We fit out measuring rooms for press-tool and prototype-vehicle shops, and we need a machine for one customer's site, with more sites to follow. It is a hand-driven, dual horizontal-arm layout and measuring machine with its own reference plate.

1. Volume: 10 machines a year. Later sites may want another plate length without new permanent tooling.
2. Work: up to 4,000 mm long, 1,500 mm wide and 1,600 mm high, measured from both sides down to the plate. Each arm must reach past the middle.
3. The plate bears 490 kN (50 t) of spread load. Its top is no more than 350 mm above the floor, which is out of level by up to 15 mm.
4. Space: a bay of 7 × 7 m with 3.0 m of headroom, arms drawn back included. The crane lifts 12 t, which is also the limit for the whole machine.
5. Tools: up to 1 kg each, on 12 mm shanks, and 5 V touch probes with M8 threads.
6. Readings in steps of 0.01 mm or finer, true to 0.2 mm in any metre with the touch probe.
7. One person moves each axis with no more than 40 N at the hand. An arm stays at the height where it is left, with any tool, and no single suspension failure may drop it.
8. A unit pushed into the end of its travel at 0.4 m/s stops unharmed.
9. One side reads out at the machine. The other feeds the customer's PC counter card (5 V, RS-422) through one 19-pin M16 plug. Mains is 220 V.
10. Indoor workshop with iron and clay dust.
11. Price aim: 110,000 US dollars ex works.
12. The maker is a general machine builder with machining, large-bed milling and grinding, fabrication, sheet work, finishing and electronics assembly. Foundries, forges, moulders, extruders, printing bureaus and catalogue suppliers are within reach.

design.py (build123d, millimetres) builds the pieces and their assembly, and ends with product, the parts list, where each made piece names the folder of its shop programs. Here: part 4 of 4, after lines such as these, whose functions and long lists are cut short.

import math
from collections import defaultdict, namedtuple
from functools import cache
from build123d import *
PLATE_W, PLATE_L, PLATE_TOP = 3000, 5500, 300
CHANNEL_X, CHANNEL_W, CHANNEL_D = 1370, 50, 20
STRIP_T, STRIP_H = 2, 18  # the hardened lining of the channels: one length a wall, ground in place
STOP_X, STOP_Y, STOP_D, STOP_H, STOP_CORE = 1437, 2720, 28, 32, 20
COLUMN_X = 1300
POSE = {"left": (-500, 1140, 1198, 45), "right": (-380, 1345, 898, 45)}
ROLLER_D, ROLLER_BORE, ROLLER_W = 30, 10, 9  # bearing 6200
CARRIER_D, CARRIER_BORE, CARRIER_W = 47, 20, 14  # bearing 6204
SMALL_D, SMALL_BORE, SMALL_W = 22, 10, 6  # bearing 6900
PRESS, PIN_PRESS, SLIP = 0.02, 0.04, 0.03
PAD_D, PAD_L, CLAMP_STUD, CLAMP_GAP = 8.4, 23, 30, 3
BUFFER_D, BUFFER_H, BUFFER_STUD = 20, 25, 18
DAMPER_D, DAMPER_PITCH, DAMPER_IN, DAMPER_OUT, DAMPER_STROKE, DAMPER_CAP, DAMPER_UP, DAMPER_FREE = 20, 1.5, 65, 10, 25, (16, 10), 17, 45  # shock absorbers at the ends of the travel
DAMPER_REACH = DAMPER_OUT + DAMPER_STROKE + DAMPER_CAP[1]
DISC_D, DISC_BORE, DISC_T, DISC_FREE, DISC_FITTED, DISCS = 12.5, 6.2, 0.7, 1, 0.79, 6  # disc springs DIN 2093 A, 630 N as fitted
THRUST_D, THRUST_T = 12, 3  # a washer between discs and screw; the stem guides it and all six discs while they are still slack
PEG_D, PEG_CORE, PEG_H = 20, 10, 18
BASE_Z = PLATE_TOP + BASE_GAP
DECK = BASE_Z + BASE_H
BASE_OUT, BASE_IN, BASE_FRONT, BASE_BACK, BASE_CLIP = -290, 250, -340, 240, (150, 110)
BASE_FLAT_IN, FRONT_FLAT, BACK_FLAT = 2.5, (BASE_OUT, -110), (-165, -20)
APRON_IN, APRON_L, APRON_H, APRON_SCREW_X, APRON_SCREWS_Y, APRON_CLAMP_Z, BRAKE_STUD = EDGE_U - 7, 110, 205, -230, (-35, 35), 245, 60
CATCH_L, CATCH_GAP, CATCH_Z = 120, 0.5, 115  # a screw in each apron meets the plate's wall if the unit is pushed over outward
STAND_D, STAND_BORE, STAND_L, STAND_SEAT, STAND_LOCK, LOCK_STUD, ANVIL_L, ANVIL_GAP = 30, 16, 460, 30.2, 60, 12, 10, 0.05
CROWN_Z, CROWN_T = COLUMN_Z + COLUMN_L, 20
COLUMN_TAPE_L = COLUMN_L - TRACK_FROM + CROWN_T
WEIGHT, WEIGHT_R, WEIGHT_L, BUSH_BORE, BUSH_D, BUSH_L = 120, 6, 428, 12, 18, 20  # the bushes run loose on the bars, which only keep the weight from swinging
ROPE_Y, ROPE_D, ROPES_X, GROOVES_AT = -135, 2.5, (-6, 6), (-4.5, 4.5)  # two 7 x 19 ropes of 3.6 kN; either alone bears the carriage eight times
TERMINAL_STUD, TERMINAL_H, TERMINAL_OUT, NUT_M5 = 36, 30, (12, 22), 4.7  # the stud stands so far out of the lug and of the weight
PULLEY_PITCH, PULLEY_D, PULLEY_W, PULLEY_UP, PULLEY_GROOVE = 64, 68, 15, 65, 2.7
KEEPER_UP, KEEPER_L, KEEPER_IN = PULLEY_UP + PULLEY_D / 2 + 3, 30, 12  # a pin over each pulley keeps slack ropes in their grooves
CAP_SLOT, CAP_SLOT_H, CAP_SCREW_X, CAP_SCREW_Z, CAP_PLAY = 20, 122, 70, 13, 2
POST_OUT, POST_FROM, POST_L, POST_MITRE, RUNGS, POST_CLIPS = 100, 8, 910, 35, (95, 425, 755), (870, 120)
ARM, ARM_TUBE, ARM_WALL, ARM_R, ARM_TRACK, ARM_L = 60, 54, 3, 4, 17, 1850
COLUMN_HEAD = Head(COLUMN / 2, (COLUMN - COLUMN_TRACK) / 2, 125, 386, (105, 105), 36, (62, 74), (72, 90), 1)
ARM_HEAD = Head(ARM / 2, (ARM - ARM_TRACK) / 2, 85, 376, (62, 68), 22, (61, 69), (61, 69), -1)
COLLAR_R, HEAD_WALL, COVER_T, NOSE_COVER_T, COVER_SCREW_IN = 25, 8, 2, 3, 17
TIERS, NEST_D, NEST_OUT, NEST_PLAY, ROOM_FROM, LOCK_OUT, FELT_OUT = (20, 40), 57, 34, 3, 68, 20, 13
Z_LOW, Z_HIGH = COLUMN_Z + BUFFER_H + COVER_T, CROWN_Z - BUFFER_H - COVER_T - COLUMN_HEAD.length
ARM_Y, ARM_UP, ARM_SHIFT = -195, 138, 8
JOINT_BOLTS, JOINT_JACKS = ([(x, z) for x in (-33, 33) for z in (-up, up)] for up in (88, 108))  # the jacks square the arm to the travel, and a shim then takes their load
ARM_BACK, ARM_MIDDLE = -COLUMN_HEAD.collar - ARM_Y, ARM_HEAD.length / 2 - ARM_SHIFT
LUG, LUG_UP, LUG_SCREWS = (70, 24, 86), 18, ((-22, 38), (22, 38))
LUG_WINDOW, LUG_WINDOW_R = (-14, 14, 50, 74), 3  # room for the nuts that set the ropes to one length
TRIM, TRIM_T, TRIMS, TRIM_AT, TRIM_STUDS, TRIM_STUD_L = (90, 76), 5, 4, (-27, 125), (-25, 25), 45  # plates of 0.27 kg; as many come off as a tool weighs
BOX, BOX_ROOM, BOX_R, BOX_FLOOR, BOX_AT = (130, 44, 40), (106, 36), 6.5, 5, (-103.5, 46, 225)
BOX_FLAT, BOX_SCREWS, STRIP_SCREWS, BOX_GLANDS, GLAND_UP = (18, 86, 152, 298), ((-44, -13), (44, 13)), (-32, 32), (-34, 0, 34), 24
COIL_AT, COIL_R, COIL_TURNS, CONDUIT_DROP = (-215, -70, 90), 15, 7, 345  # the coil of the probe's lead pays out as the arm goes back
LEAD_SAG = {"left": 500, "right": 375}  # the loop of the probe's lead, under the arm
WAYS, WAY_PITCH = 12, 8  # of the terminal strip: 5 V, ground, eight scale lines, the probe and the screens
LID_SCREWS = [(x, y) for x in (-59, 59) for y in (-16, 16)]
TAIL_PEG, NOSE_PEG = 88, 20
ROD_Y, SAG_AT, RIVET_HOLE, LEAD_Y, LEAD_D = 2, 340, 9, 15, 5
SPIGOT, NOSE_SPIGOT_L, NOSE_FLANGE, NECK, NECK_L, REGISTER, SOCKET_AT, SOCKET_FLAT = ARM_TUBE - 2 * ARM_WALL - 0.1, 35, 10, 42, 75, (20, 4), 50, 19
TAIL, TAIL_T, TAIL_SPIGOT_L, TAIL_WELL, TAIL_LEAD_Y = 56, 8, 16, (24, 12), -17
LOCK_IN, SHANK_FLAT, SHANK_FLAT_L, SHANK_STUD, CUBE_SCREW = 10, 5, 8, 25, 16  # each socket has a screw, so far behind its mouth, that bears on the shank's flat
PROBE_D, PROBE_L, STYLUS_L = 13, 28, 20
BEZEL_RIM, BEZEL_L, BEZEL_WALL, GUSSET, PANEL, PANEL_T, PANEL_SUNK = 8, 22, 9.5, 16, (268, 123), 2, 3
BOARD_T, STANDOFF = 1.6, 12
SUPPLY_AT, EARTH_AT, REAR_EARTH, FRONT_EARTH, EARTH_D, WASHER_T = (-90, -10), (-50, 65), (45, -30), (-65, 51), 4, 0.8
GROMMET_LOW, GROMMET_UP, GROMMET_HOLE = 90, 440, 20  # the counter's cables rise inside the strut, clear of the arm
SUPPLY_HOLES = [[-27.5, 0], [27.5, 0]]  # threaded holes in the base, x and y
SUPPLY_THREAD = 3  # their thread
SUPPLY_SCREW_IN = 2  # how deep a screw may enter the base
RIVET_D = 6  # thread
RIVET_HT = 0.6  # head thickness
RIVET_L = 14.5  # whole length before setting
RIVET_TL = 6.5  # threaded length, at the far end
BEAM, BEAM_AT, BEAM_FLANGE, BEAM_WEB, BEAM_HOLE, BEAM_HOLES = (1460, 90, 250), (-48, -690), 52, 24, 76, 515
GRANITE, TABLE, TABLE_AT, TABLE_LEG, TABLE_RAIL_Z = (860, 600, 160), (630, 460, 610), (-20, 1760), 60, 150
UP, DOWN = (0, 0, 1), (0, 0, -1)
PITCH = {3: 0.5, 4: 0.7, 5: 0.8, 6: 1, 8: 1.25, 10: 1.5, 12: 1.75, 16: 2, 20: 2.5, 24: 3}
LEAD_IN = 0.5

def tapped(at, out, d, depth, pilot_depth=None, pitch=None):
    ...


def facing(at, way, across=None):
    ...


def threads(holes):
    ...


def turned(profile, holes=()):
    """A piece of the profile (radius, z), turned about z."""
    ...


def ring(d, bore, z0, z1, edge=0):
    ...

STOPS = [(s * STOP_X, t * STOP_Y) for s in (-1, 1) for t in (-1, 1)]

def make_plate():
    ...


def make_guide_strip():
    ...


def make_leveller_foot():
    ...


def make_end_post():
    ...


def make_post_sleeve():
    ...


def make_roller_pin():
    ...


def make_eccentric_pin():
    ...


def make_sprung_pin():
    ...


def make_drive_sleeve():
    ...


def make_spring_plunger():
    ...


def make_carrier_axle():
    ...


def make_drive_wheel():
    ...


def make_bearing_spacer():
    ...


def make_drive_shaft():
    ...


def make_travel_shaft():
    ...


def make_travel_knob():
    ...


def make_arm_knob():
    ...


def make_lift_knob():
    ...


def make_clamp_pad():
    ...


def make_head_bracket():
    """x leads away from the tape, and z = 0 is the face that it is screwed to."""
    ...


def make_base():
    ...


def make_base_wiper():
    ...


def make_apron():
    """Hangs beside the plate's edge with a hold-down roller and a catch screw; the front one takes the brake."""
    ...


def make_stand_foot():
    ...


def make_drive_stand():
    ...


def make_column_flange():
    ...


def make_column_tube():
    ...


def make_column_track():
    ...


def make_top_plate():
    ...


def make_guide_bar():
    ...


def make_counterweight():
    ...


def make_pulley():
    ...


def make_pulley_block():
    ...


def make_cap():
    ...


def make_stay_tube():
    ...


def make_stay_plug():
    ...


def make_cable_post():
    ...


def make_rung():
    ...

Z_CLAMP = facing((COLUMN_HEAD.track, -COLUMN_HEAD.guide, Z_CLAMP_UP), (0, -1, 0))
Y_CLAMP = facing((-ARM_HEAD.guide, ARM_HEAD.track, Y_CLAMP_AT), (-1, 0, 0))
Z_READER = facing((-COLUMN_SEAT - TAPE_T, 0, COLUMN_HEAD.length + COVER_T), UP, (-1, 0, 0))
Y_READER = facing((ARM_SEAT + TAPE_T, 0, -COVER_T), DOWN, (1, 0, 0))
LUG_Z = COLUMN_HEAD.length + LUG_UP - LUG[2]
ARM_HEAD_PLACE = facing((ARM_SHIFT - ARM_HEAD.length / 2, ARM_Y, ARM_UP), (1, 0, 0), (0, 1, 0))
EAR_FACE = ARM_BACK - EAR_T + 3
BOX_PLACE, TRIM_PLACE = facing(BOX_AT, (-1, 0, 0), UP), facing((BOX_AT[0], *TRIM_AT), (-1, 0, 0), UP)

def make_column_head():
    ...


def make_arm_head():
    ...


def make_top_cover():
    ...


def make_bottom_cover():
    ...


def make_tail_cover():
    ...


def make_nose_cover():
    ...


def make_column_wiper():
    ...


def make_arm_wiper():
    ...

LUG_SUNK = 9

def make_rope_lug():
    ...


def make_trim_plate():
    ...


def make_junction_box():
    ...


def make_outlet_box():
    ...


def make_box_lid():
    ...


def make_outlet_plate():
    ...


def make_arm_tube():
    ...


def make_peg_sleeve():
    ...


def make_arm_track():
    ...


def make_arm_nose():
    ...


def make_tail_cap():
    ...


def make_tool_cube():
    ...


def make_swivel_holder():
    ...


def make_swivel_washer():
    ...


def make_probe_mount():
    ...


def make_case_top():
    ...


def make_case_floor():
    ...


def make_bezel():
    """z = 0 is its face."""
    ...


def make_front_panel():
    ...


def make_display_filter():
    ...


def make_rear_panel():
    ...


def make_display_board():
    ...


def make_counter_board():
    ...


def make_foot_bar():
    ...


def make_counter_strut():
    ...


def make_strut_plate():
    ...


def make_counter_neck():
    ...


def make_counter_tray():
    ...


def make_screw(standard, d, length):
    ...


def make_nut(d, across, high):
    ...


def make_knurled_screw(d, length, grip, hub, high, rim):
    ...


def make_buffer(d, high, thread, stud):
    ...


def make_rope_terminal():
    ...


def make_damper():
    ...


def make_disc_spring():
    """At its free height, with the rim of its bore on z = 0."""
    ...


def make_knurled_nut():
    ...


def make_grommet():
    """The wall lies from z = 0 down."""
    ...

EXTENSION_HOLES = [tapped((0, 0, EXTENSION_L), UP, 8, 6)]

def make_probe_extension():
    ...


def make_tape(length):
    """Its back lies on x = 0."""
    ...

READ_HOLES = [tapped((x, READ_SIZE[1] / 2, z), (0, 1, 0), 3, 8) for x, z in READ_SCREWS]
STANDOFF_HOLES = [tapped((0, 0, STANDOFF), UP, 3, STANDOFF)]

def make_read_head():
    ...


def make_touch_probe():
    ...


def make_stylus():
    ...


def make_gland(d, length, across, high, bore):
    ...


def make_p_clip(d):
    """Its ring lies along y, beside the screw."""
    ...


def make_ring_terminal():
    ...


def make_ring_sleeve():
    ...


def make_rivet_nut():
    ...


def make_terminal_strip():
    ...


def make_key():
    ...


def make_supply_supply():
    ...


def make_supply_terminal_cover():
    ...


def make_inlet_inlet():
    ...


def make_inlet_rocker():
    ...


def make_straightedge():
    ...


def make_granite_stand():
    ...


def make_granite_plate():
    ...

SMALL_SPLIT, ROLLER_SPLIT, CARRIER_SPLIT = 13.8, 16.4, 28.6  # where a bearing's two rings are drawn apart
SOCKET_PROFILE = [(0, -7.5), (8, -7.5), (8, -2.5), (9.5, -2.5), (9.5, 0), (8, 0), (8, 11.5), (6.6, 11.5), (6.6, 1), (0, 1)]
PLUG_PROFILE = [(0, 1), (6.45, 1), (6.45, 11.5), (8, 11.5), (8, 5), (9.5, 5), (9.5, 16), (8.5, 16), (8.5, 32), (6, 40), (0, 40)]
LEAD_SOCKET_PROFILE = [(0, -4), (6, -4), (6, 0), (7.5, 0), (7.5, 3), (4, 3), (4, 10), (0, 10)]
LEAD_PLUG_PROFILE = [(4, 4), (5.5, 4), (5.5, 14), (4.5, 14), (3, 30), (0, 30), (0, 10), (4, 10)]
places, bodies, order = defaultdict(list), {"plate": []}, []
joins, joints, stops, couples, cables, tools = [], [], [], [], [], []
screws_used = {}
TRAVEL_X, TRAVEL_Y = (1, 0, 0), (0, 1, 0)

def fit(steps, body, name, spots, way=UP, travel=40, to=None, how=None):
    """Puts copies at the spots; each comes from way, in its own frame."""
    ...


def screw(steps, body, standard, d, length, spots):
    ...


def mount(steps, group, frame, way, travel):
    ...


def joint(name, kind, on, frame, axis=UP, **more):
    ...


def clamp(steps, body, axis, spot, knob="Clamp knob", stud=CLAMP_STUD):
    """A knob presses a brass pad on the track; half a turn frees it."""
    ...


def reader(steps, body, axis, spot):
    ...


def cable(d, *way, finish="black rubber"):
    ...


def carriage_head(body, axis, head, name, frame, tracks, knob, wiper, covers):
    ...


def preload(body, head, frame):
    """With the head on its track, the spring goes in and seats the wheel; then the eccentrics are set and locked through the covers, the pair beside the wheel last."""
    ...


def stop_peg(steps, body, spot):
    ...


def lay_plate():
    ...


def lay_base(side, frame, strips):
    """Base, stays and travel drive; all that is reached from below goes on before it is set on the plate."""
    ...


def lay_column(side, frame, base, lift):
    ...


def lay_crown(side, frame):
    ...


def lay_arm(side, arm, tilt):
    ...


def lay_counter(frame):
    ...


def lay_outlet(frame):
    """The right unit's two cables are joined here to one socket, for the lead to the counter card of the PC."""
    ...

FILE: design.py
def lay_unit(side, plate):
    along, lift, reach, tilt = POSE[side]
    s = 1 if side == "right" else -1
    frame = Location((s * COLUMN_X, along, 0), (0, 0, 90 + 90 * s))
    x, y, z = (f"{side} {axis}" for axis in "XYZ")
    bodies.update({x: [], z: [], y: []})
    strips = [fit(order, "plate", "Guide strip", Pos(s * CHANNEL_X, 0, PLATE_TOP - (CHANNEL_D + STRIP_H) / 2) * Rot(0, 0, 90 + 90 * s * t) * Pos(-(CHANNEL_W + STRIP_T) / 2, 0, 0), to=plate, how="glue") for t in (1, -1)]
    fit(order, "plate", "Plate tape", facing((s * CHANNEL_X, -PLATE_L / 2 + 10, PLATE_TOP - CHANNEL_D), TRAVEL_Y, UP), TRAVEL_X, to=plate, how="glue")
    dampers, x_pad, clips, post, x_reader = lay_base(side, frame, strips)
    column_tracks, low_buffer, weight = lay_column(side, frame, f"Base-{1 + (s > 0)}", lift)

    carriage = frame * Pos(0, 0, lift)
    aside, column_head, top_cover = carriage_head(z, z, COLUMN_HEAD, "Column head", carriage, column_tracks, "Lift knob", "Column wiper", (("Bottom cover", COVER_T), ("Top cover", COVER_T)))
    steps, lug = aside["steps"], carriage * Pos(0, -COLUMN_HEAD.collar, LUG_Z)
    fit(steps, z, "Rope lug", lug, (0, -1, 0))
    screw(steps, z, "ISO4762", 8, 30, [lug * facing((u, LUG_SUNK - LUG[1], v), (0, -1, 0)) for u, v in LUG_SCREWS])
    studs = [carriage * Pos(x, ROPE_Y, LUG_Z) for x in ROPES_X]
    fit(steps, z, "Nut M5", [stud * Pos(0, 0, LUG_WINDOW[3] - NUT_M5) for stud in studs], (0, -1, 0))
    fit(steps, z, "Nut M5", [stud * Pos(0, 0, LUG[2]) for stud in studs])
    fit(steps, z, "Rope terminal", [stud * Pos(0, 0, LUG[2] + TERMINAL_OUT[0]) for stud in studs])  # the nuts turn, not the ropes
    trim, box = carriage * TRIM_PLACE, carriage * BOX_PLACE
    screw(steps, z, "ROD", 6, TRIM_STUD_L, [trim * Pos(u, 0, TRIM_STUD_L - 6) for u in TRIM_STUDS])
    for k in range(TRIMS):
        fit(steps, z, "Trim plate", trim * Pos(0, 0, k * TRIM_T), travel=TRIM_STUD_L)
    fit(steps, z, "Knurled nut", [trim * Pos(u, 0, TRIMS * TRIM_T) for u in TRIM_STUDS])
    fit(steps, z, "Junction box", box)
    screw(steps, z, "ISO7380", 4, 12, [box * Pos(u, v, BOX_FLOOR) for u, v in BOX_SCREWS])
    fit(steps, z, "Terminal strip", box * Pos(0, 0, BOX_FLOOR))
    screw(steps, z, "ISO7045", 3, 10, [box * Pos(u, 0, BOX_FLOOR + 6) for u in STRIP_SCREWS])
    glands = [box * facing((u, -BOX[1] / 2, GLAND_UP), (0, -1, 0)) for u in BOX_GLANDS]
    fit(steps, z, "Gland M12", glands)
    outlet = box * facing((-BOX[0] / 2, 0, GLAND_UP), (-1, 0, 0))
    fit(steps, z, "Conduit gland", outlet)
    fit(steps, z, "Box lid", box * Pos(0, 0, BOX[2]))
    screw(steps, z, "ISO7045", 3, 8, [box * Pos(u, v, BOX[2] + PANEL_T) for u, v in LID_SCREWS])
    fit(steps, z, "Dowel 10x24", carriage * facing((0, 13 - COLUMN_HEAD.collar, ARM_UP), (0, -1, 0)), to=column_head, how="press")
    mount(order, aside, frame, UP, CROWN_Z)
    preload(z, COLUMN_HEAD, carriage)
    z_pad, z_reader = clamp(order, z, z, carriage * Z_CLAMP), reader(order, z, z, carriage * Z_READER)
    high_buffer, pulleys, deck = lay_crown(side, frame)

    head = carriage * ARM_HEAD_PLACE
    tail = reach - ARM_SHIFT + ARM_HEAD.length / 2 - ARM_L
    arm = head * Pos(0, 0, tail)
    arm_aside, arm_tracks, nose_peg, nose = lay_arm(side, arm, tilt)
    aside, arm_head, nose_cover = carriage_head(z, y, ARM_HEAD, "Arm head", head, arm_tracks, "Arm knob", "Arm wiper", (("Tail cover", COVER_T), ("Nose cover", NOSE_COVER_T)))
    mount(order, aside, frame, (0, -1, 0), 60)
    screw(order, z, "ISO4762", 10, 30, [head * facing((EAR_FACE, v, ARM_MIDDLE + u), (-1, 0, 0)) for u, v in JOINT_BOLTS])
    screw(order, z, "ISO4026", 8, 20, [head * facing((ARM_BACK - 20, v, ARM_MIDDLE + u), (-1, 0, 0)) for u, v in JOINT_JACKS])
    mount(order, arm_aside, arm, UP, ARM_HEAD.length - tail + 60)
    preload(z, ARM_HEAD, head)
    tail_peg = stop_peg(order, y, arm * facing((0, s * (ARM_TUBE / 2 + RIVET_HT), TAIL_PEG), (0, s, 0)))
    y_pad, y_reader = clamp(order, z, y, head * Y_CLAMP), reader(order, z, y, head * Y_READER)
    sockets, strut, grommets = lay_counter(frame) if s < 0 else (lay_outlet(frame), None, None)
    fit(order, x, "Plug", sockets)

    touch = BASE_FLAT_IN - DAMPER_REACH - STOP_D / 2  # the travel ends where the absorber's stroke begins
    ends = [-STOP_Y - BASE_FRONT - touch + s * along, STOP_Y - BASE_BACK + touch + s * along]
    joint(x, "slide", "plate", frame * Pos(0, 0, BASE_Z), TRAVEL_Y, range=ends, holds_by=[x_pad, plate], after={f"{x} clamp": 180, f"{x} lock": 180})
    stops.extend({"joint": x, "at": at, "between": [buffer, f"Post sleeve-{STOPS.index((s * STOP_X, s * t * STOP_Y)) + 1}"]} for at, t, buffer in zip(ends, (1, -1), dampers))
    ends = [Z_LOW - lift, Z_HIGH - lift]
    joint(z, "slide", x, carriage, range=ends, holds_by=[z_pad, column_tracks[1, -1]], after={f"{z} clamp": 180})
    stops.extend({"joint": z, "at": at, "between": pair} for at, pair in zip(ends, ([f"Bottom cover-{1 + (s > 0)}", low_buffer], [top_cover, high_buffer])))
    ends = [ARM_HEAD.length + NOSE_COVER_T + PEG_D / 2 + NOSE_PEG - ARM_L - tail, NEST_D - PEG_D / 2 - TAIL_PEG - tail]
    joint(y, "slide", z, head, range=ends, holds_by=[y_pad, arm_tracks[-1, 1]], after={f"{y} clamp": 180})
    stops.extend({"joint": y, "at": at, "between": pair} for at, pair in zip(ends, ([nose_peg, nose_cover], [tail_peg, arm_head])))
    couples.append({"follows": f"{side} weight", "drive": z, "ratio": -1, "cable": True})
    couples.extend({"follows": name, "drive": z, "ratio": -360 / (math.pi * PULLEY_PITCH), "cable": True} for name, wheel in pulleys)

    bend, high = PULLEY_PITCH / 2, PULLEY_UP + PULLEY_PITCH / 2
    for u, groove in zip(ROPES_X, GROOVES_AT):
        cable(ROPE_D, (z, carriage, (u, ROPE_Y, LUG_Z + LUG[2] + TERMINAL_OUT[0] + TERMINAL_H), UP), (x, deck, (groove, ROPE_Y, PULLEY_UP), UP), (pulleys[0][0], deck, (groove, ROPE_Y + bend, high), TRAVEL_Y),
              (pulleys[1][0], deck, (groove, -bend, high), TRAVEL_Y), (x, deck, (groove, 0, PULLEY_UP), DOWN), (f"{side} weight", weight, (u, 0, WEIGHT_L + TERMINAL_OUT[1] + TERMINAL_H), DOWN), finish="steel")
    into = lambda k: ((z, glands[k], (0, 0, 24), DOWN), (z, glands[k], (0, 0, -6), DOWN), (z, box, (BOX_GLANDS[k] * 0.6, 4, BOX_FLOOR + 13), DOWN))
    top = COLUMN_HEAD.length
    cable(4, z_reader, (z, carriage, (-112, -4, top + 62), (-1, -0.3, 0)), (z, carriage, (-136, -24, top), DOWN), (z, carriage, (-132, -26, BOX_AT[2] + 60), DOWN), *into(2))
    cable(4, y_reader, (z, carriage, (-246, -128, ARM_UP + 25), (0.2, 1, 0.4)), (z, carriage, (-150, -62, BOX_AT[2]), (1, 0.7, 0)), *into(1))
    slack = (x, frame, (reach - ARM_L + 380, ARM_Y + 55, lift + ARM_UP - LEAD_SAG[side]), TRAVEL_X)
    coil = [(z, carriage, (COIL_AT[0] + COIL_R * u, COIL_AT[1] + COIL_R * v, COIL_AT[2] + 2 * k), (-v, u, 0.1)) for k, (u, v) in enumerate([(0, -1), (1, 0), (0, 1), (-1, 0)] * COIL_TURNS + [(0, -1)])]
    cable(3, (y, nose, (0, LEAD_Y, SOCKET_AT - 6), DOWN), (y, nose, (0, LEAD_Y, -NOSE_SPIGOT_L - 10), DOWN), (y, arm, (14, 0, SAG_AT), DOWN), (y, arm, (14, -12, TAIL_PEG), DOWN), (y, arm, (0, TAIL_LEAD_Y, TAIL_SPIGOT_L + 10), DOWN),
          (y, arm, (0, TAIL_LEAD_Y, -TAIL_T - 18), DOWN), (y, arm, (4, -70, -45), (0, -1, 0.3)), slack, (z, carriage, (COIL_AT[0] - 30, COIL_AT[1] - COIL_R, COIL_AT[2] - 35), (0.4, 0, 1)), *coil, *into(0))
    ring_at = lambda d, v: (d / 2 + 9, v, d / 2 + 2)
    low = (lift + BOX_AT[2] + POST_CLIPS[0]) / 2 - CONDUIT_DROP
    cable(16, (z, outlet, (0, 0, 28), UP), (z, carriage, (-140, BOX_AT[1], 50), DOWN), (x, frame, (-135, BOX_AT[1], low + 75), DOWN), (x, frame, (-205, 40, low), (-1, 0, 0)), (x, frame, (-278, 30, low + 75), UP),
          (x, clips[0], ring_at(16, 6), (0, -1, 0)), (x, clips[0], ring_at(16, -25), (0, -1, 0)))
    plugs = [(x, spot, (0, 0, 40), DOWN) for spot in sockets]
    down = [(x, clips[0], ring_at(16, -25), (0, -1, 0)), (x, post, (8, -30, POST_L + 14), TRAVEL_X), (x, post, (30, -28, POST_L - 60), DOWN), (x, clips[1], ring_at(8, 0), (0, -1, 0))]
    behind = [x_reader, (x, frame, (-105, BASE_BACK + 60, BASE_Z + 55), (-1, 0, 0.3)), (x, frame, (BASE_OUT - 25, BASE_BACK - 20, BASE_Z + 55), (0, -1, 0))]
    if s < 0:  # along the deck, under the arm's lowest place, and up through the strut
        for d, start, beside, spot, plug in ((7, [*down, (x, frame, (-350, 0, DECK + 50), (0.2, -1, -0.3))], 2, sockets[0], plugs[0]), (4, behind, -3.5, sockets[1], plugs[1])):
            cable(d, *start, (x, clips[2] * Pos(beside, 0, 0), ring_at(12, 0), TRAVEL_Y), (x, grommets[0], (0, -beside, 8), DOWN), (x, grommets[0], (0, -beside, 0), DOWN),
                  (x, strut, (-beside, -8, GROMMET_LOW + 30), UP), (x, strut, (5, beside, GROMMET_UP - 45), UP), (x, grommets[1], (0, beside, 0), UP), (x, grommets[1], (50, beside, 75), (1, 0, 0.4)), (x, spot, (0, -45, 80), (0, 1, 0)), plug)
    else:
        cable(7, *down, (x, frame, (-335, 20, BASE_Z), DOWN), (x, sockets[0], (-25, 45, 75), (0.3, -1, 0)), plugs[0])
        cable(4, *behind, (x, sockets[1], (0, -50, 65), (0, 1, 0)), plugs[1])


def lay_out():
    plate = lay_plate()
    for side in POSE:
        lay_unit(side, plate)
    for x, y in STOPS:
        post = fit(order, "plate", "End post", Pos(x, y, PLATE_TOP))
        fit(order, "plate", "Post sleeve", Pos(x, y, PLATE_TOP), to=post, how="glue")
        screw(order, "plate", "ISO4762", 8, 40, Pos(x, y, PLATE_TOP + STOP_H - 9))
    fit(order, "plate", "Straightedge", Pos(*BEAM_AT, PLATE_TOP), to=plate, how="rests")
    stand = fit(order, "plate", "Granite stand", Pos(*TABLE_AT, PLATE_TOP), to=plate, how="rests")
    fit(order, "plate", "Granite plate", Pos(*TABLE_AT, PLATE_TOP + TABLE[2]), to=stand, how="rests")


def copies(name, piece):
    return [spot * piece for spot in places[name]]


def bought(what, material, finish, grams, thread=None):
    return {"bought": what, "material": material, "finish": finish, "grams": grams, **({"threads": thread} if thread else {})}


def male(d, length, pitch=None):
    return [{"male": True, "d": d, "pitch": pitch or PITCH[d], "from": [0, 0, 0], "to": [0, 0, -length]}]


IRON, STEEL, C45, FREE_STEEL, TRACK_STEEL = "cast iron", "mild steel S235", "steel C45", "free-cutting steel 11SMnPb30", "bearing steel 100Cr6"
ALUMINIUM, CAST_ALUMINIUM, SHEET = "aluminium 6061-T6", "aluminium A356", "aluminium 5052-H32"
CREAM, GREY, DARK_GREY, BLUE_GREY, BLACK = "#e6e4c8 paint", "#74787a paint", "#55595c paint", "#858e96 paint", "black paint"
GROUND_IRON, GREEN = "bright steel", "#1f4a2a paint"  # the plate is bare ground iron on top, and green on its outer sides as well as inside
BLACKENED, ANODISED, FELT = "blackened steel", "black anodised", "grey felt"

MADE = {
    "Plate": (IRON, GROUND_IRON, GREEN),
    "Guide strip": ("spring steel", "steel"),
    "Leveller foot": (IRON, BLACK),
    "End post": (FREE_STEEL, BLACKENED),
    "Post sleeve": ("rubber NBR", "black rubber"),
    "Base": (IRON, GREY),
    "Carrier axle": (C45, "steel"),
    "Base wiper": ("felt", FELT),
    "Roller pin": (C45, "steel"),
    "Eccentric pin": (C45, "steel"),
    "Sprung pin": (C45, "steel"),
    "Spring plunger": (C45, "steel"),
    "Drive sleeve": (C45, "steel"),
    "Drive wheel": ("case-hardening steel 16MnCr5", "steel"),
    "Drive shaft": (C45, "steel"),
    "Travel shaft": (C45, "steel"),
    "Bearing spacer": (ALUMINIUM, "aluminium"),
    "Travel knob": (ALUMINIUM, ANODISED),
    "Arm knob": (ALUMINIUM, ANODISED),
    "Lift knob": (ALUMINIUM, ANODISED),
    "Clamp pad": ("brass C360", "brass"),
    "Stand foot": (STEEL, GREY),
    "Drive stand": (STEEL, GREY),
    "Apron": (ALUMINIUM, GREY),
    "Outlet box": (ALUMINIUM, ANODISED),
    "Outlet plate": (SHEET, ANODISED),
    "Head bracket": (SHEET, ANODISED),
    "Stay tube": (STEEL, DARK_GREY),
    "Stay plug": (STEEL, DARK_GREY),
    "Rung": (STEEL, DARK_GREY),
    "Cable post": (STEEL, DARK_GREY),
    "Column flange": (STEEL, BLACK),
    "Column tube": (STEEL, BLUE_GREY),
    "Column track": (TRACK_STEEL, BLACKENED),
    "Guide bar": (C45, "steel"),
    "Counterweight": (STEEL, BLACK),
    "Top plate": (STEEL, BLACK),
    "Pulley block": (ALUMINIUM, "aluminium"),
    "Pulley": (C45, BLACKENED),
    "Cap": (CAST_ALUMINIUM, CREAM),
    "Column head": (CAST_ALUMINIUM, CREAM),
    "Arm head": (CAST_ALUMINIUM, CREAM),
    "Top cover": (SHEET, CREAM),
    "Bottom cover": (SHEET, CREAM),
    "Tail cover": (SHEET, CREAM),
    "Nose cover": (SHEET, CREAM),
    "Column wiper": ("felt", FELT),
    "Arm wiper": ("felt", FELT),
    "Rope lug": (ALUMINIUM, CREAM),
    "Trim plate": (STEEL, CREAM),
    "Junction box": (ALUMINIUM, ANODISED),
    "Box lid": (SHEET, ANODISED),
    "Arm tube": (STEEL, BLUE_GREY),
    "Arm track": (TRACK_STEEL, BLACKENED),
    "Arm nose": (ALUMINIUM, ANODISED),
    "Tail cap": (ALUMINIUM, ANODISED),
    "Tool cube": (C45, BLACKENED),
    "Peg sleeve": ("rubber NBR", "black rubber"),
    "Swivel holder": (C45, BLACKENED),
    "Swivel washer": (STEEL, BLACKENED),
    "Probe mount": (ALUMINIUM, ANODISED),
    "Foot bar": (STEEL, BLACK),
    "Counter strut": (STEEL, BLACK),
    "Strut plate": (STEEL, BLACK),
    "Counter neck": (STEEL, BLACK),
    "Counter tray": (STEEL, BLACK),
    "Case floor": (SHEET, CREAM),
    "Case top": (SHEET, CREAM),
    "Bezel": ("PA12", "white plastic"),
    "Front panel": (SHEET, "#232a48 paint"),
    "Rear panel": (SHEET, GREY),
    "Display filter": ("acrylic", "#e0202a plastic"),
    "Display board": ("FR4", "green"),
    "Counter board": ("FR4", "green"),
}

BOUGHT = {
    "Bearing 6200 inner ring": {"bought": "BEARING 6200"},
    "Bearing 6200 outer ring": {"bought": "BEARING 6200"},
    "Bearing 6204 inner ring": {"bought": "BEARING 6204"},
    "Bearing 6204 outer ring": {"bought": "BEARING 6204"},
    "Bearing 6900 inner ring": {"bought": "BEARING 6900"},
    "Bearing 6900 outer ring": {"bought": "BEARING 6900"},
    "Thin nut M24": {"bought": "ISO4035 M24", "finish": BLACKENED},
    "Thin nut M20": {"bought": "ISO4035 M20", "finish": BLACKENED},
    "Nut M20": {"bought": "ISO4032 M20"},
    "Nut M10": {"bought": "ISO4032 M10"},
    "Thin nut M12": {"bought": "ISO4035 M12", "finish": BLACKENED},
    "Nut M5": {"bought": "ISO4032 M5"},
    "Nut M4": {"bought": "ISO4032 M4"},
    "Dowel 10x24": {"bought": "ISO2338 10x24"},
    "Dowel 4x12": {"bought": "ISO2338 4x12"},
    "Dowel 4x30": {"bought": "ISO2338 4x30"},
    "Rivet nut": bought("blind rivet nut M6, reduced head, sheet 0.5-3, steel", "zinc steel", "zinc steel", 3.36, threads([tapped((0, 0, RIVET_HT - RIVET_L + RIVET_TL), UP, RIVET_D, RIVET_TL)])),
    "Lock washer": bought("toothed lock washer M4, DIN 6797 A", "spring steel", "zinc steel", 0.2),
    "Earth lug": bought("crimp ring terminal M4, blue, 1.5-2.5 mm2", "copper, tinned", "tin", 0.74),
    "Lug sleeve": bought("crimp ring terminal M4, blue, 1.5-2.5 mm2", "pvc", "blue plastic", 0.09),
    "Bush": bought("sintered bronze bush 12 x 18 x 20", "sintered bronze", "bronze", 20),
    "Clamp knob": bought("knurled knob 45 with M10x30 stud", "phenolic", "black plastic", 60, male(10, CLAMP_STUD)),
    "Thumb screw": bought("thumb screw DIN 464 M6x12", "steel", "zinc steel", 35, male(6, LOCK_STUD)),
    "Brake knob": bought("knurled knob 45 with M10x60 stud", "phenolic", "black plastic", 75, male(10, BRAKE_STUD)),
    "Lock screw": bought("thumb screw M6x12 with brass tip", "steel", "zinc steel", 35, male(6, LOCK_STUD)),
    "Anvil screw": bought("set screw M6x10 with brass tip", "steel", "blackened steel", 1.6, male(6, ANVIL_L)),
    "Shank screw": bought("thumb screw DIN 464 M5x25", "steel", "zinc steel", 18, male(5, SHANK_STUD)),
    "Knurled nut": bought("knurled nut DIN 466 M6", "steel", "zinc steel", 23, threads([tapped((0, 0, 15), UP, 6, 15)])),
    "Disc spring": {**bought("disc spring DIN 2093 A, 12.5 x 6.2 x 0.7, 660 N", "spring steel 51CrV4", "blackened steel", 0.51), "flexible": True},
    "Thrust washer": bought("hardened precision washer 6.2 x 12 x 3", "steel", "steel", 2),
    "Buffer": bought("rubber stop, form D, 20 x 25 with one M6x18 stud", "rubber on steel", "black rubber", 17, male(6, BUFFER_STUD)),
    "Shock absorber": bought("hydraulic shock absorber M20x1.5, 25 stroke, 50 J, for 60 to 600 kg", "steel", "blackened steel", 190,
                             [{"male": True, "d": DAMPER_D, "pitch": DAMPER_PITCH, "from": [0, 0, DAMPER_OUT], "to": [0, 0, -DAMPER_IN]}]),
    "Absorber nut": bought("lock nut M20x1.5", "steel", "blackened steel", 17, threads([tapped((0, 0, 8), UP, DAMPER_D, 8, pitch=DAMPER_PITCH)])),
    "Peg spacer": bought("steel spacer 6.4 x 10 x 18", "steel", "blackened steel", 6.5),
    "Cap washer": bought("rubber washer 4.3 x 12 x 2", "rubber NBR", "black rubber", 0.3),
    "Grommet": bought("rubber grommet for a 20 hole in a 3 wall, bore 15", "rubber NBR", "black rubber", 2.5),
    "Earth stud": {"bought": "STUD M4x10"},
    "Rope terminal": bought("swage stud M5 for 2.5 mm wire rope", "steel", "blackened steel", 10, male(5, TERMINAL_STUD)),
    "Plate tape": bought("magnetic scale tape 10 x 1.7, 5480 long, self-adhesive", "stainless steel", "stainless steel", 340),
    "Column tape": bought(f"magnetic scale tape 10 x 1.7, {COLUMN_TAPE_L} long, self-adhesive", "stainless steel", "stainless steel", 126),
    "Arm tape": bought("magnetic scale tape 10 x 1.7, 1850 long, self-adhesive", "stainless steel", "stainless steel", 115),
    "Read head": bought("magnetic scale read head, 5 V 40 mA, RS-422, 0.005 mm, gap to 2 mm", "zinc", "black paint", 35, threads(READ_HOLES)),
    "Touch probe": bought("touch trigger probe 13 mm, M8, 5 V", "stainless steel", "black paint", 22, male(8, 5) + threads([tapped((0, 0, PROBE_L), UP, 3, 4)])),
    "Probe extension": bought("probe extension bar 13 x 200, M8, wired through", "aluminium", "black anodised", 75, male(8, 5) + threads(EXTENSION_HOLES)),
    "Stylus": bought("stylus M3 x 20 with 4 mm ruby ball", "stainless steel", "stainless steel", 1, male(3, 3)),
    "Lead socket": bought("keyed 3-pin sensor socket M8, M12x1 body", "brass", "nickel", 9, male(12, 4, 1) + [{"male": True, "d": 8, "pitch": 1, "from": [0, 0, 3], "to": [0, 0, 10]}]),
    "Lead plug": bought("keyed 3-pin sensor plug M8", "brass", "nickel", 8, threads([tapped((0, 0, 4), DOWN, 8, 6, pitch=1)])),
    "Socket": bought("keyed circular panel socket M16, 12 pins, 30 V 2 A", "zinc", "nickel", 12, [{"male": True, "d": 16, "pitch": 1, "from": [0, 0, 0], "to": [0, 0, 11.5]}]),
    "PC socket": bought("keyed circular panel socket M16, 19 pins, 30 V 1 A", "zinc", "nickel", 12, [{"male": True, "d": 16, "pitch": 1, "from": [0, 0, 0], "to": [0, 0, 11.5]}]),
    "Socket nut": bought("panel nut M16x1", "brass", "nickel", 2, threads([tapped((0, 0, 3), UP, 16, 3, pitch=1)])),
    "Plug": bought("keyed circular cable plug M16, 12 pins, 30 V 2 A", "zinc", "nickel", 24, threads([tapped((0, 0, 5), DOWN, 16, 6.5, pitch=1)])),
    "Gland M8": bought("cable gland M8x1", "PA6", "black plastic", 2, male(8, 6, 1)),
    "Gland M12": bought("cable gland M12x1.5", "PA6", "black plastic", 4, male(12, 6, 1.5)),
    "Conduit gland": bought("conduit fitting M20x1.5 for 16 mm corrugated conduit", "PA6", "black plastic", 10, male(20, 11, 1.5)),
    "Conduit clip": bought("rubber-lined P-clip for 16 mm, M6", "steel", "black rubber", 10),
    "Cable clip": bought("rubber-lined P-clip for 8 mm, M6", "steel", "black rubber", 6),
    "Twin clip": bought("rubber-lined P-clip for 12 mm, M6", "steel", "black rubber", 8),
    "Terminal strip": bought(f"terminal strip, {WAYS} ways, 1.5 mm2", "PA6", "white plastic", 33),
    "Standoff": bought("hexagon standoff M3 x 12, tapped through", "brass", "brass", 2, threads(STANDOFF_HOLES)),
    "Power supply": bought("enclosed power supply 5 V 25 W, 5 A, 78 x 51 x 28", "aluminium", "aluminium", 170, threads([tapped((x, y, 0), DOWN, SUPPLY_THREAD, SUPPLY_SCREW_IN) for x, y in SUPPLY_HOLES])),
    "Terminal cover": bought("enclosed power supply 5 V 25 W, 5 A, 78 x 51 x 28", "pc", "clear", 1),
    "Mains inlet": bought("IEC appliance inlet with switch and fuse, C14, 10 A, snap-in, 2 mm", "pa6", "black plastic", 27),
    "Mains switch": bought("IEC appliance inlet with switch and fuse, C14, 10 A, snap-in, 2 mm", "pc", "red plastic", 1.5),
    "Axis key": bought("tactile key 12 x 12 with 16 mm yellow cap", "ABS", "#d8c840 plastic", 2),
    "Number key": bought("tactile key 12 x 12 with 16 mm grey cap", "ABS", "#a8acb4 plastic", 2),
    "Function key": bought("tactile key 12 x 12 with 16 mm blue cap", "ABS", "#4a70b8 plastic", 2),
    "Straightedge": {**bought("I-section straightedge 1460", "cast iron", "black paint", 128000), "prop": True},
    "Granite stand": {**bought("tubular stand for a granite surface plate", "steel", "#8fae7a paint", 32000), "prop": True},
    "Granite plate": {**bought("granite surface plate 860 x 600 x 160", "granite", "#8e8f88 paint", 223000), "prop": True},
}

if __name__ == "__main__":
    lay_out()
    assembly = Compound(children=[
        *copies("Plate", make_plate()),  # Plate
        *copies("Thin nut M24", make_nut(24, 36, 12)),  # Thin nut M24
        *copies("Jack screw M24x80", make_screw("ISO4017", 24, 80)),  # Jack screw M24x80
        *copies("Leveller foot", make_leveller_foot()),  # Leveller foot
        *copies("Plate tape", make_tape(PLATE_L - 20)),  # Plate tape
        *copies("Guide strip", make_guide_strip()),  # Guide strip
        *copies("Base", make_base()),  # Base
        *copies("Carrier axle", make_carrier_axle()),  # Carrier axle
        *copies("Bearing 6204 inner ring", ring(CARRIER_SPLIT, CARRIER_BORE, 0, CARRIER_W)),  # Bearing 6204 inner ring
        *copies("Bearing 6204 outer ring", ring(CARRIER_D, CARRIER_SPLIT + 0.1, 0, CARRIER_W)),  # Bearing 6204 outer ring
        *copies("Cap screw M6x25", make_screw("ISO4762", 6, 25)),  # Cap screw M6x25
        *copies("Base wiper", make_base_wiper()),  # Base wiper
        *copies("Roller pin", make_roller_pin()),  # Roller pin
        *copies("Bearing 6200 inner ring", ring(ROLLER_SPLIT, ROLLER_BORE, 0, ROLLER_W)),  # Bearing 6200 inner ring
        *copies("Bearing 6200 outer ring", ring(ROLLER_D, ROLLER_SPLIT + 0.1, 0, ROLLER_W)),  # Bearing 6200 outer ring
        *copies("Eccentric pin", make_eccentric_pin()),  # Eccentric pin
        *copies("Set screw M6x20", make_screw("ISO4026", 6, 20)),  # Set screw M6x20
        *copies("Drive sleeve", make_drive_sleeve()),  # Drive sleeve
        *copies("Bearing 6900 inner ring", ring(SMALL_SPLIT, SMALL_BORE, 0, SMALL_W)),  # Bearing 6900 inner ring
        *copies("Bearing 6900 outer ring", ring(SMALL_D, SMALL_SPLIT + 0.1, 0, SMALL_W)),  # Bearing 6900 outer ring
        *copies("Bearing spacer", make_bearing_spacer()),  # Bearing spacer
        *copies("Stand foot", make_stand_foot()),  # Stand foot
        *copies("Drive stand", make_drive_stand()),  # Drive stand
        *copies("Cap screw M5x20", make_screw("ISO4762", 5, 20)),  # Cap screw M5x20
        *copies("Drive wheel", make_drive_wheel()),  # Drive wheel
        *copies("Travel shaft", make_travel_shaft()),  # Travel shaft
        *copies("Set screw M4x5", make_screw("ISO4026", 4, 5)),  # Set screw M4x5
        *copies("Travel knob", make_travel_knob()),  # Travel knob
        *copies("Set screw M5x8", make_screw("ISO4026", 5, 8)),  # Set screw M5x8
        *copies("Spring plunger", make_spring_plunger()),  # Spring plunger
        *copies("Disc spring", make_disc_spring()),  # Disc spring
        *copies("Thrust washer", ring(THRUST_D, DISC_BORE, 0, THRUST_T)),  # Thrust washer
        *copies("Set screw M16x16", make_screw("ISO4026", 16, 16)),  # Set screw M16x16
        *copies("Shock absorber", make_damper()),  # Shock absorber
        *copies("Absorber nut", make_nut(DAMPER_D, 26, 8)),  # Absorber nut
        *copies("Anvil screw", make_screw("ISO4026", 6, ANVIL_L)),  # Anvil screw
        *copies("Lock screw", make_knurled_screw(6, LOCK_STUD, 24, 12, 15, 5)),  # Lock screw
        *copies("Probe extension", make_probe_extension()),  # Probe extension
        *copies("Twin clip", make_p_clip(12)),  # Twin clip
        *copies("Button screw M6x12", make_screw("ISO7380", 6, 12)),  # Button screw M6x12
        *copies("Thumb screw", make_knurled_screw(6, LOCK_STUD, 24, 12, 15, 5)),  # Thumb screw
        *copies("Stay tube", make_stay_tube()),  # Stay tube
        *copies("Stay plug", make_stay_plug()),  # Stay plug
        *copies("Rod M20x160", make_screw("ROD", 20, 160)),  # Rod M20x160
        *copies("Thin nut M20", make_nut(20, 30, 10)),  # Thin nut M20
        *copies("Cap screw M20x55", make_screw("ISO4762", 20, 55)),  # Cap screw M20x55
        *copies("Rung", make_rung()),  # Rung
        *copies("Cable post", make_cable_post()),  # Cable post
        *copies("Rivet nut", make_rivet_nut()),  # Rivet nut
        *copies("Conduit clip", make_p_clip(16)),  # Conduit clip
        *copies("Button screw M6x16", make_screw("ISO7380", 6, 16)),  # Button screw M6x16
        *copies("Cable clip", make_p_clip(8)),  # Cable clip
        *copies("Apron", make_apron()),  # Apron
        *copies("Thin nut M12", make_nut(12, 18, 6)),  # Thin nut M12
        *copies("Jack screw M12x120", make_screw("ISO4017", 12, CATCH_L)),  # Jack screw M12x120
        *copies("Set screw M6x12", make_screw("ISO4026", 6, 12)),  # Set screw M6x12
        *copies("Cap screw M10x70", make_screw("ISO4762", 10, 70)),  # Cap screw M10x70
        *copies("Clamp pad", make_clamp_pad()),  # Clamp pad
        *copies("Clamp knob", make_knurled_screw(10, CLAMP_STUD, 45, 20, 30, 18)),  # Clamp knob
        *copies("Brake knob", make_knurled_screw(10, BRAKE_STUD, 45, 20, 30, 18)),  # Brake knob
        *copies("Head bracket", make_head_bracket()),  # Head bracket
        *copies("Read head", make_read_head()),  # Read head
        *copies("Cap screw M3x8", make_screw("ISO4762", 3, 8)),  # Cap screw M3x8
        *copies("Button screw M4x12", make_screw("ISO7380", 4, 12)),  # Button screw M4x12
        *copies("Column flange", make_column_flange()),  # Column flange
        *copies("Column tube", make_column_tube()),  # Column tube
        *copies("Column track", make_column_track()),  # Column track
        *copies("Column tape", make_tape(COLUMN_TAPE_L)),  # Column tape
        *copies("Buffer", make_buffer(BUFFER_D, BUFFER_H, 6, BUFFER_STUD)),  # Buffer
        *copies("Dowel 10x24", ring(10, 0, 0, 24)),  # Dowel 10x24
        *copies("Cap screw M16x45", make_screw("ISO4762", 16, 45)),  # Cap screw M16x45
        *copies("Guide bar", make_guide_bar()),  # Guide bar
        *copies("Counterweight", make_counterweight()),  # Counterweight
        *copies("Bush", ring(BUSH_D + PIN_PRESS, BUSH_BORE + 0.05, 0, BUSH_L, LEAD_IN)),  # Bush
        *copies("Rope terminal", make_rope_terminal()),  # Rope terminal
        *copies("Nut M5", make_nut(5, 8, NUT_M5)),  # Nut M5
        *copies("Column head", make_column_head()),  # Column head
        *copies("Sprung pin", make_sprung_pin()),  # Sprung pin
        *copies("Drive shaft", make_drive_shaft()),  # Drive shaft
        *copies("Lift knob", make_lift_knob()),  # Lift knob
        *copies("Set screw M6x30", make_screw("ISO4026", 6, 30)),  # Set screw M6x30
        *copies("Column wiper", make_column_wiper()),  # Column wiper
        *copies("Bottom cover", make_bottom_cover()),  # Bottom cover
        *copies("Button screw M5x10", make_screw("ISO7380", 5, 10)),  # Button screw M5x10
        *copies("Top cover", make_top_cover()),  # Top cover
        *copies("Rope lug", make_rope_lug()),  # Rope lug
        *copies("Cap screw M8x30", make_screw("ISO4762", 8, 30)),  # Cap screw M8x30
        *copies("Rod M6x45", make_screw("ROD", 6, TRIM_STUD_L)),  # Rod M6x45
        *copies("Trim plate", make_trim_plate()),  # Trim plate
        *copies("Knurled nut", make_knurled_nut()),  # Knurled nut
        *copies("Junction box", make_junction_box()),  # Junction box
        *copies("Terminal strip", make_terminal_strip()),  # Terminal strip
        *copies("Pan screw M3x10", make_screw("ISO7045", 3, 10)),  # Pan screw M3x10
        *copies("Gland M12", make_gland(12, 6, 15, 22, 4.5)),  # Gland M12
        *copies("Conduit gland", make_gland(20, 11, 26, 28, 16)),  # Conduit gland
        *copies("Box lid", make_box_lid()),  # Box lid
        *copies("Pan screw M3x8", make_screw("ISO7045", 3, 8)),  # Pan screw M3x8
        *copies("Top plate", make_top_plate()),  # Top plate
        *copies("Cap screw M5x30", make_screw("ISO4762", 5, 30)),  # Cap screw M5x30
        *copies("Pulley block", make_pulley_block()),  # Pulley block
        *copies("Pulley", make_pulley()),  # Pulley
        *copies("Cap screw M8x130", make_screw("ISO4762", 8, 130)),  # Cap screw M8x130
        *copies("Dowel 4x30", ring(4, 0, 0, KEEPER_L)),  # Dowel 4x30
        *copies("Nut M20", make_nut(20, 30, 18)),  # Nut M20
        *copies("Cap washer", ring(12, 4.3, 0, CAP_PLAY)),  # Cap washer
        *copies("Cap", make_cap()),  # Cap
        *copies("Countersunk screw M4x12", make_screw("ISO10642", 4, 12)),  # Countersunk screw M4x12
        *copies("Arm tube", make_arm_tube()),  # Arm tube
        *copies("Arm track", make_arm_track()),  # Arm track
        *copies("Arm tape", make_tape(ARM_L)),  # Arm tape
        *copies("Arm nose", make_arm_nose()),  # Arm nose
        *copies("Peg spacer", ring(PEG_CORE, 6.4, 0, PEG_H)),  # Peg spacer
        *copies("Peg sleeve", make_peg_sleeve()),  # Peg sleeve
        *copies("Cap screw M6x35", make_screw("ISO4762", 6, 35)),  # Cap screw M6x35
        *copies("Rod M10x1840", make_screw("ROD", 10, 1840)),  # Rod M10x1840
        *copies("Tail cap", make_tail_cap()),  # Tail cap
        *copies("Nut M10", make_nut(10, 16, 8.4)),  # Nut M10
        *copies("Gland M8", make_gland(8, 6, 11, 16, 3.2)),  # Gland M8
        *copies("Set screw M6x25", make_screw("ISO4026", 6, 25)),  # Set screw M6x25
        *copies("Lead socket", turned(LEAD_SOCKET_PROFILE)),  # Lead socket
        *copies("Lead plug", turned(LEAD_PLUG_PROFILE)),  # Lead plug
        *copies("Dowel 4x12", ring(4, 0, 0, 12)),  # Dowel 4x12
        *copies("Tool cube", make_tool_cube()),  # Tool cube
        *copies("Cap screw M6x20", make_screw("ISO4762", 6, 20)),  # Cap screw M6x20
        *copies("Set screw M6x16", make_screw("ISO4026", 6, CUBE_SCREW)),  # Set screw M6x16
        *copies("Swivel holder", make_swivel_holder()),  # Swivel holder
        *copies("Shank screw", make_knurled_screw(5, SHANK_STUD, 20, 10, 11.5, 4)),  # Shank screw
        *copies("Probe mount", make_probe_mount()),  # Probe mount
        *copies("Swivel washer", make_swivel_washer()),  # Swivel washer
        *copies("Touch probe", make_touch_probe()),  # Touch probe
        *copies("Stylus", make_stylus()),  # Stylus
        *copies("Arm head", make_arm_head()),  # Arm head
        *copies("Arm knob", make_arm_knob()),  # Arm knob

        *copies("Arm wiper", make_arm_wiper()),  # Arm wiper
        *copies("Tail cover", make_tail_cover()),  # Tail cover
        *copies("Nose cover", make_nose_cover()),  # Nose cover
        *copies("Cap screw M10x30", make_screw("ISO4762", 10, 30)),  # Cap screw M10x30
        *copies("Set screw M8x20", make_screw("ISO4026", 8, 20)),  # Set screw M8x20
        *copies("Foot bar", make_foot_bar()),  # Foot bar
        *copies("Counter strut", make_counter_strut()),  # Counter strut
        *copies("Strut plate", make_strut_plate()),  # Strut plate
        *copies("Counter neck", make_counter_neck()),  # Counter neck
        *copies("Counter tray", make_counter_tray()),  # Counter tray
        *copies("Grommet", make_grommet()),  # Grommet
        *copies("Case floor", make_case_floor()),  # Case floor
        *copies("Earth stud", ring(EARTH_D, 0, 0, 10)),  # Earth stud
        *copies("Lock washer", ring(8, 4.3, 0, WASHER_T)),  # Lock washer
        *copies("Earth lug", make_ring_terminal()),  # Earth lug
        *copies("Lug sleeve", make_ring_sleeve()),  # Lug sleeve
        *copies("Nut M4", make_nut(4, 7, 3.2)),  # Nut M4
        *copies("Button screw M4x6", make_screw("ISO7380", 4, 6)),  # Button screw M4x6
        *copies("Power supply", make_supply_supply()),  # Power supply
        *copies("Terminal cover", make_supply_terminal_cover()),  # Terminal cover
        *copies("Pan screw M3x3", make_screw("ISO7045", 3, 3)),  # Pan screw M3x3
        *copies("Standoff", make_nut(3, 5.5, STANDOFF)),  # Standoff
        *copies("Pan screw M3x6", make_screw("ISO7045", 3, 6)),  # Pan screw M3x6
        *copies("Counter board", make_counter_board()),  # Counter board
        *copies("Bezel", make_bezel()),  # Bezel
        *copies("Front panel", make_front_panel()),  # Front panel
        *copies("Tapping screw 2.9x9.5", make_screw("TAPPING", 2.9, 9.5)),  # Tapping screw 2.9x9.5
        *copies("Display filter", make_display_filter()),  # Display filter
        *copies("Display board", make_display_board()),  # Display board
        *copies("Axis key", make_key()),  # Axis key
        *copies("Number key", make_key()),  # Number key
        *copies("Function key", make_key()),  # Function key
        *copies("Rear panel", make_rear_panel()),  # Rear panel
        *copies("Mains inlet", make_inlet_inlet()),  # Mains inlet
        *copies("Mains switch", make_inlet_rocker()),  # Mains switch
        *copies("Socket", turned(SOCKET_PROFILE)),  # Socket
        *copies("Socket nut", make_nut(16, 19, 3)),  # Socket nut
        *copies("Case top", make_case_top()),  # Case top
        *copies("Plug", turned(PLUG_PROFILE)),  # Plug
        *copies("Outlet box", make_outlet_box()),  # Outlet box
        *copies("PC socket", turned(SOCKET_PROFILE)),  # PC socket
        *copies("Outlet plate", make_outlet_plate()),  # Outlet plate
        *copies("End post", make_end_post()),  # End post
        *copies("Post sleeve", make_post_sleeve()),  # Post sleeve
        *copies("Cap screw M8x40", make_screw("ISO4762", 8, 40)),  # Cap screw M8x40
        *copies("Straightedge", make_straightedge()),  # Straightedge
        *copies("Granite stand", make_granite_stand()),  # Granite stand
        *copies("Granite plate", make_granite_plate()),  # Granite plate
    ])

    product = {
        "name": "Dual horizontal-arm coordinate measuring machine",
        "yearly": 10,
        "pieces": {**{name: {"folder": name.lower().replace(" ", "_"), **dict(zip(("material", "finish", "inside"), words))} for name, words in MADE.items()}, **BOUGHT,
                   **{name: {"bought": f"{standard} {name.split()[-1]}", **({"finish": BLACKENED} if d > 10 else {})} for name, (standard, d, length) in screws_used.items()}},
        "bodies": bodies,
        "joins": joins,
        "joints": joints,
        "stops": stops,
        "couples": couples,
        "drives": [],  # all six axes are moved by hand
        "tools": tools,
        # 220 V 0.1 A comes through the inlet's switch and fuse to the supply, with earth on a stud in each shell and panel; 5 V 1.5 A goes on to the counter board and the display board.
        # The board gives each read head 5 V 40 mA and takes its A and B pairs; the probe's contact latches all three counts. X has its own cable.
        # Y, Z and probe meet on the 12 ways of the junction box (11 nets and the screens) and share the trunk in the conduit. The right unit's two cables are wired on in its
        # outlet box to a 19-pin socket (15 nets and the screens) for the counter card of the PC, which feeds them 5 V. The counts are zeroed by probing the plate or a datum on the work.
        # There is no motor, so no driver, brake output or stop button.
        "cables": cables,
        "order": order,
        "show": [{"move": {f"{side} {name}": 180 for side in POSE for name in ("X clamp", "X lock", "Y clamp", "Z clamp")}, "seconds": 0.4},
                 {"move": {"left X": -600, "right X": 700, "left Z": 600, "right Z": 300, "left Y": -500, "right Y": -400}, "seconds": 1.6},
                 {"move": {"left X": -45, "right X": 450, "left Y": -250, "right Y": -100, "left Z": -400, "right Z": -600, "left probe": 45, "right probe": 45}, "seconds": 1.8},
                 {"move": {"left X": 5, "right X": 500, "left Z": -655, "right Z": -860}, "seconds": 1},
                 {"move": {"left Z": 0, "right Z": 0, "left probe": 0, "right probe": 0}, "seconds": 1},
                 {"move": {"left X": 0, "right X": 0, "left Y": 0, "right Y": 0}, "seconds": 0.8}],
        "carries": [{"on": ["Plate-1"], "newtons": 490000}],
        "spec": {"grams": 10500000, "volts": 220, "watts": 10},
    }
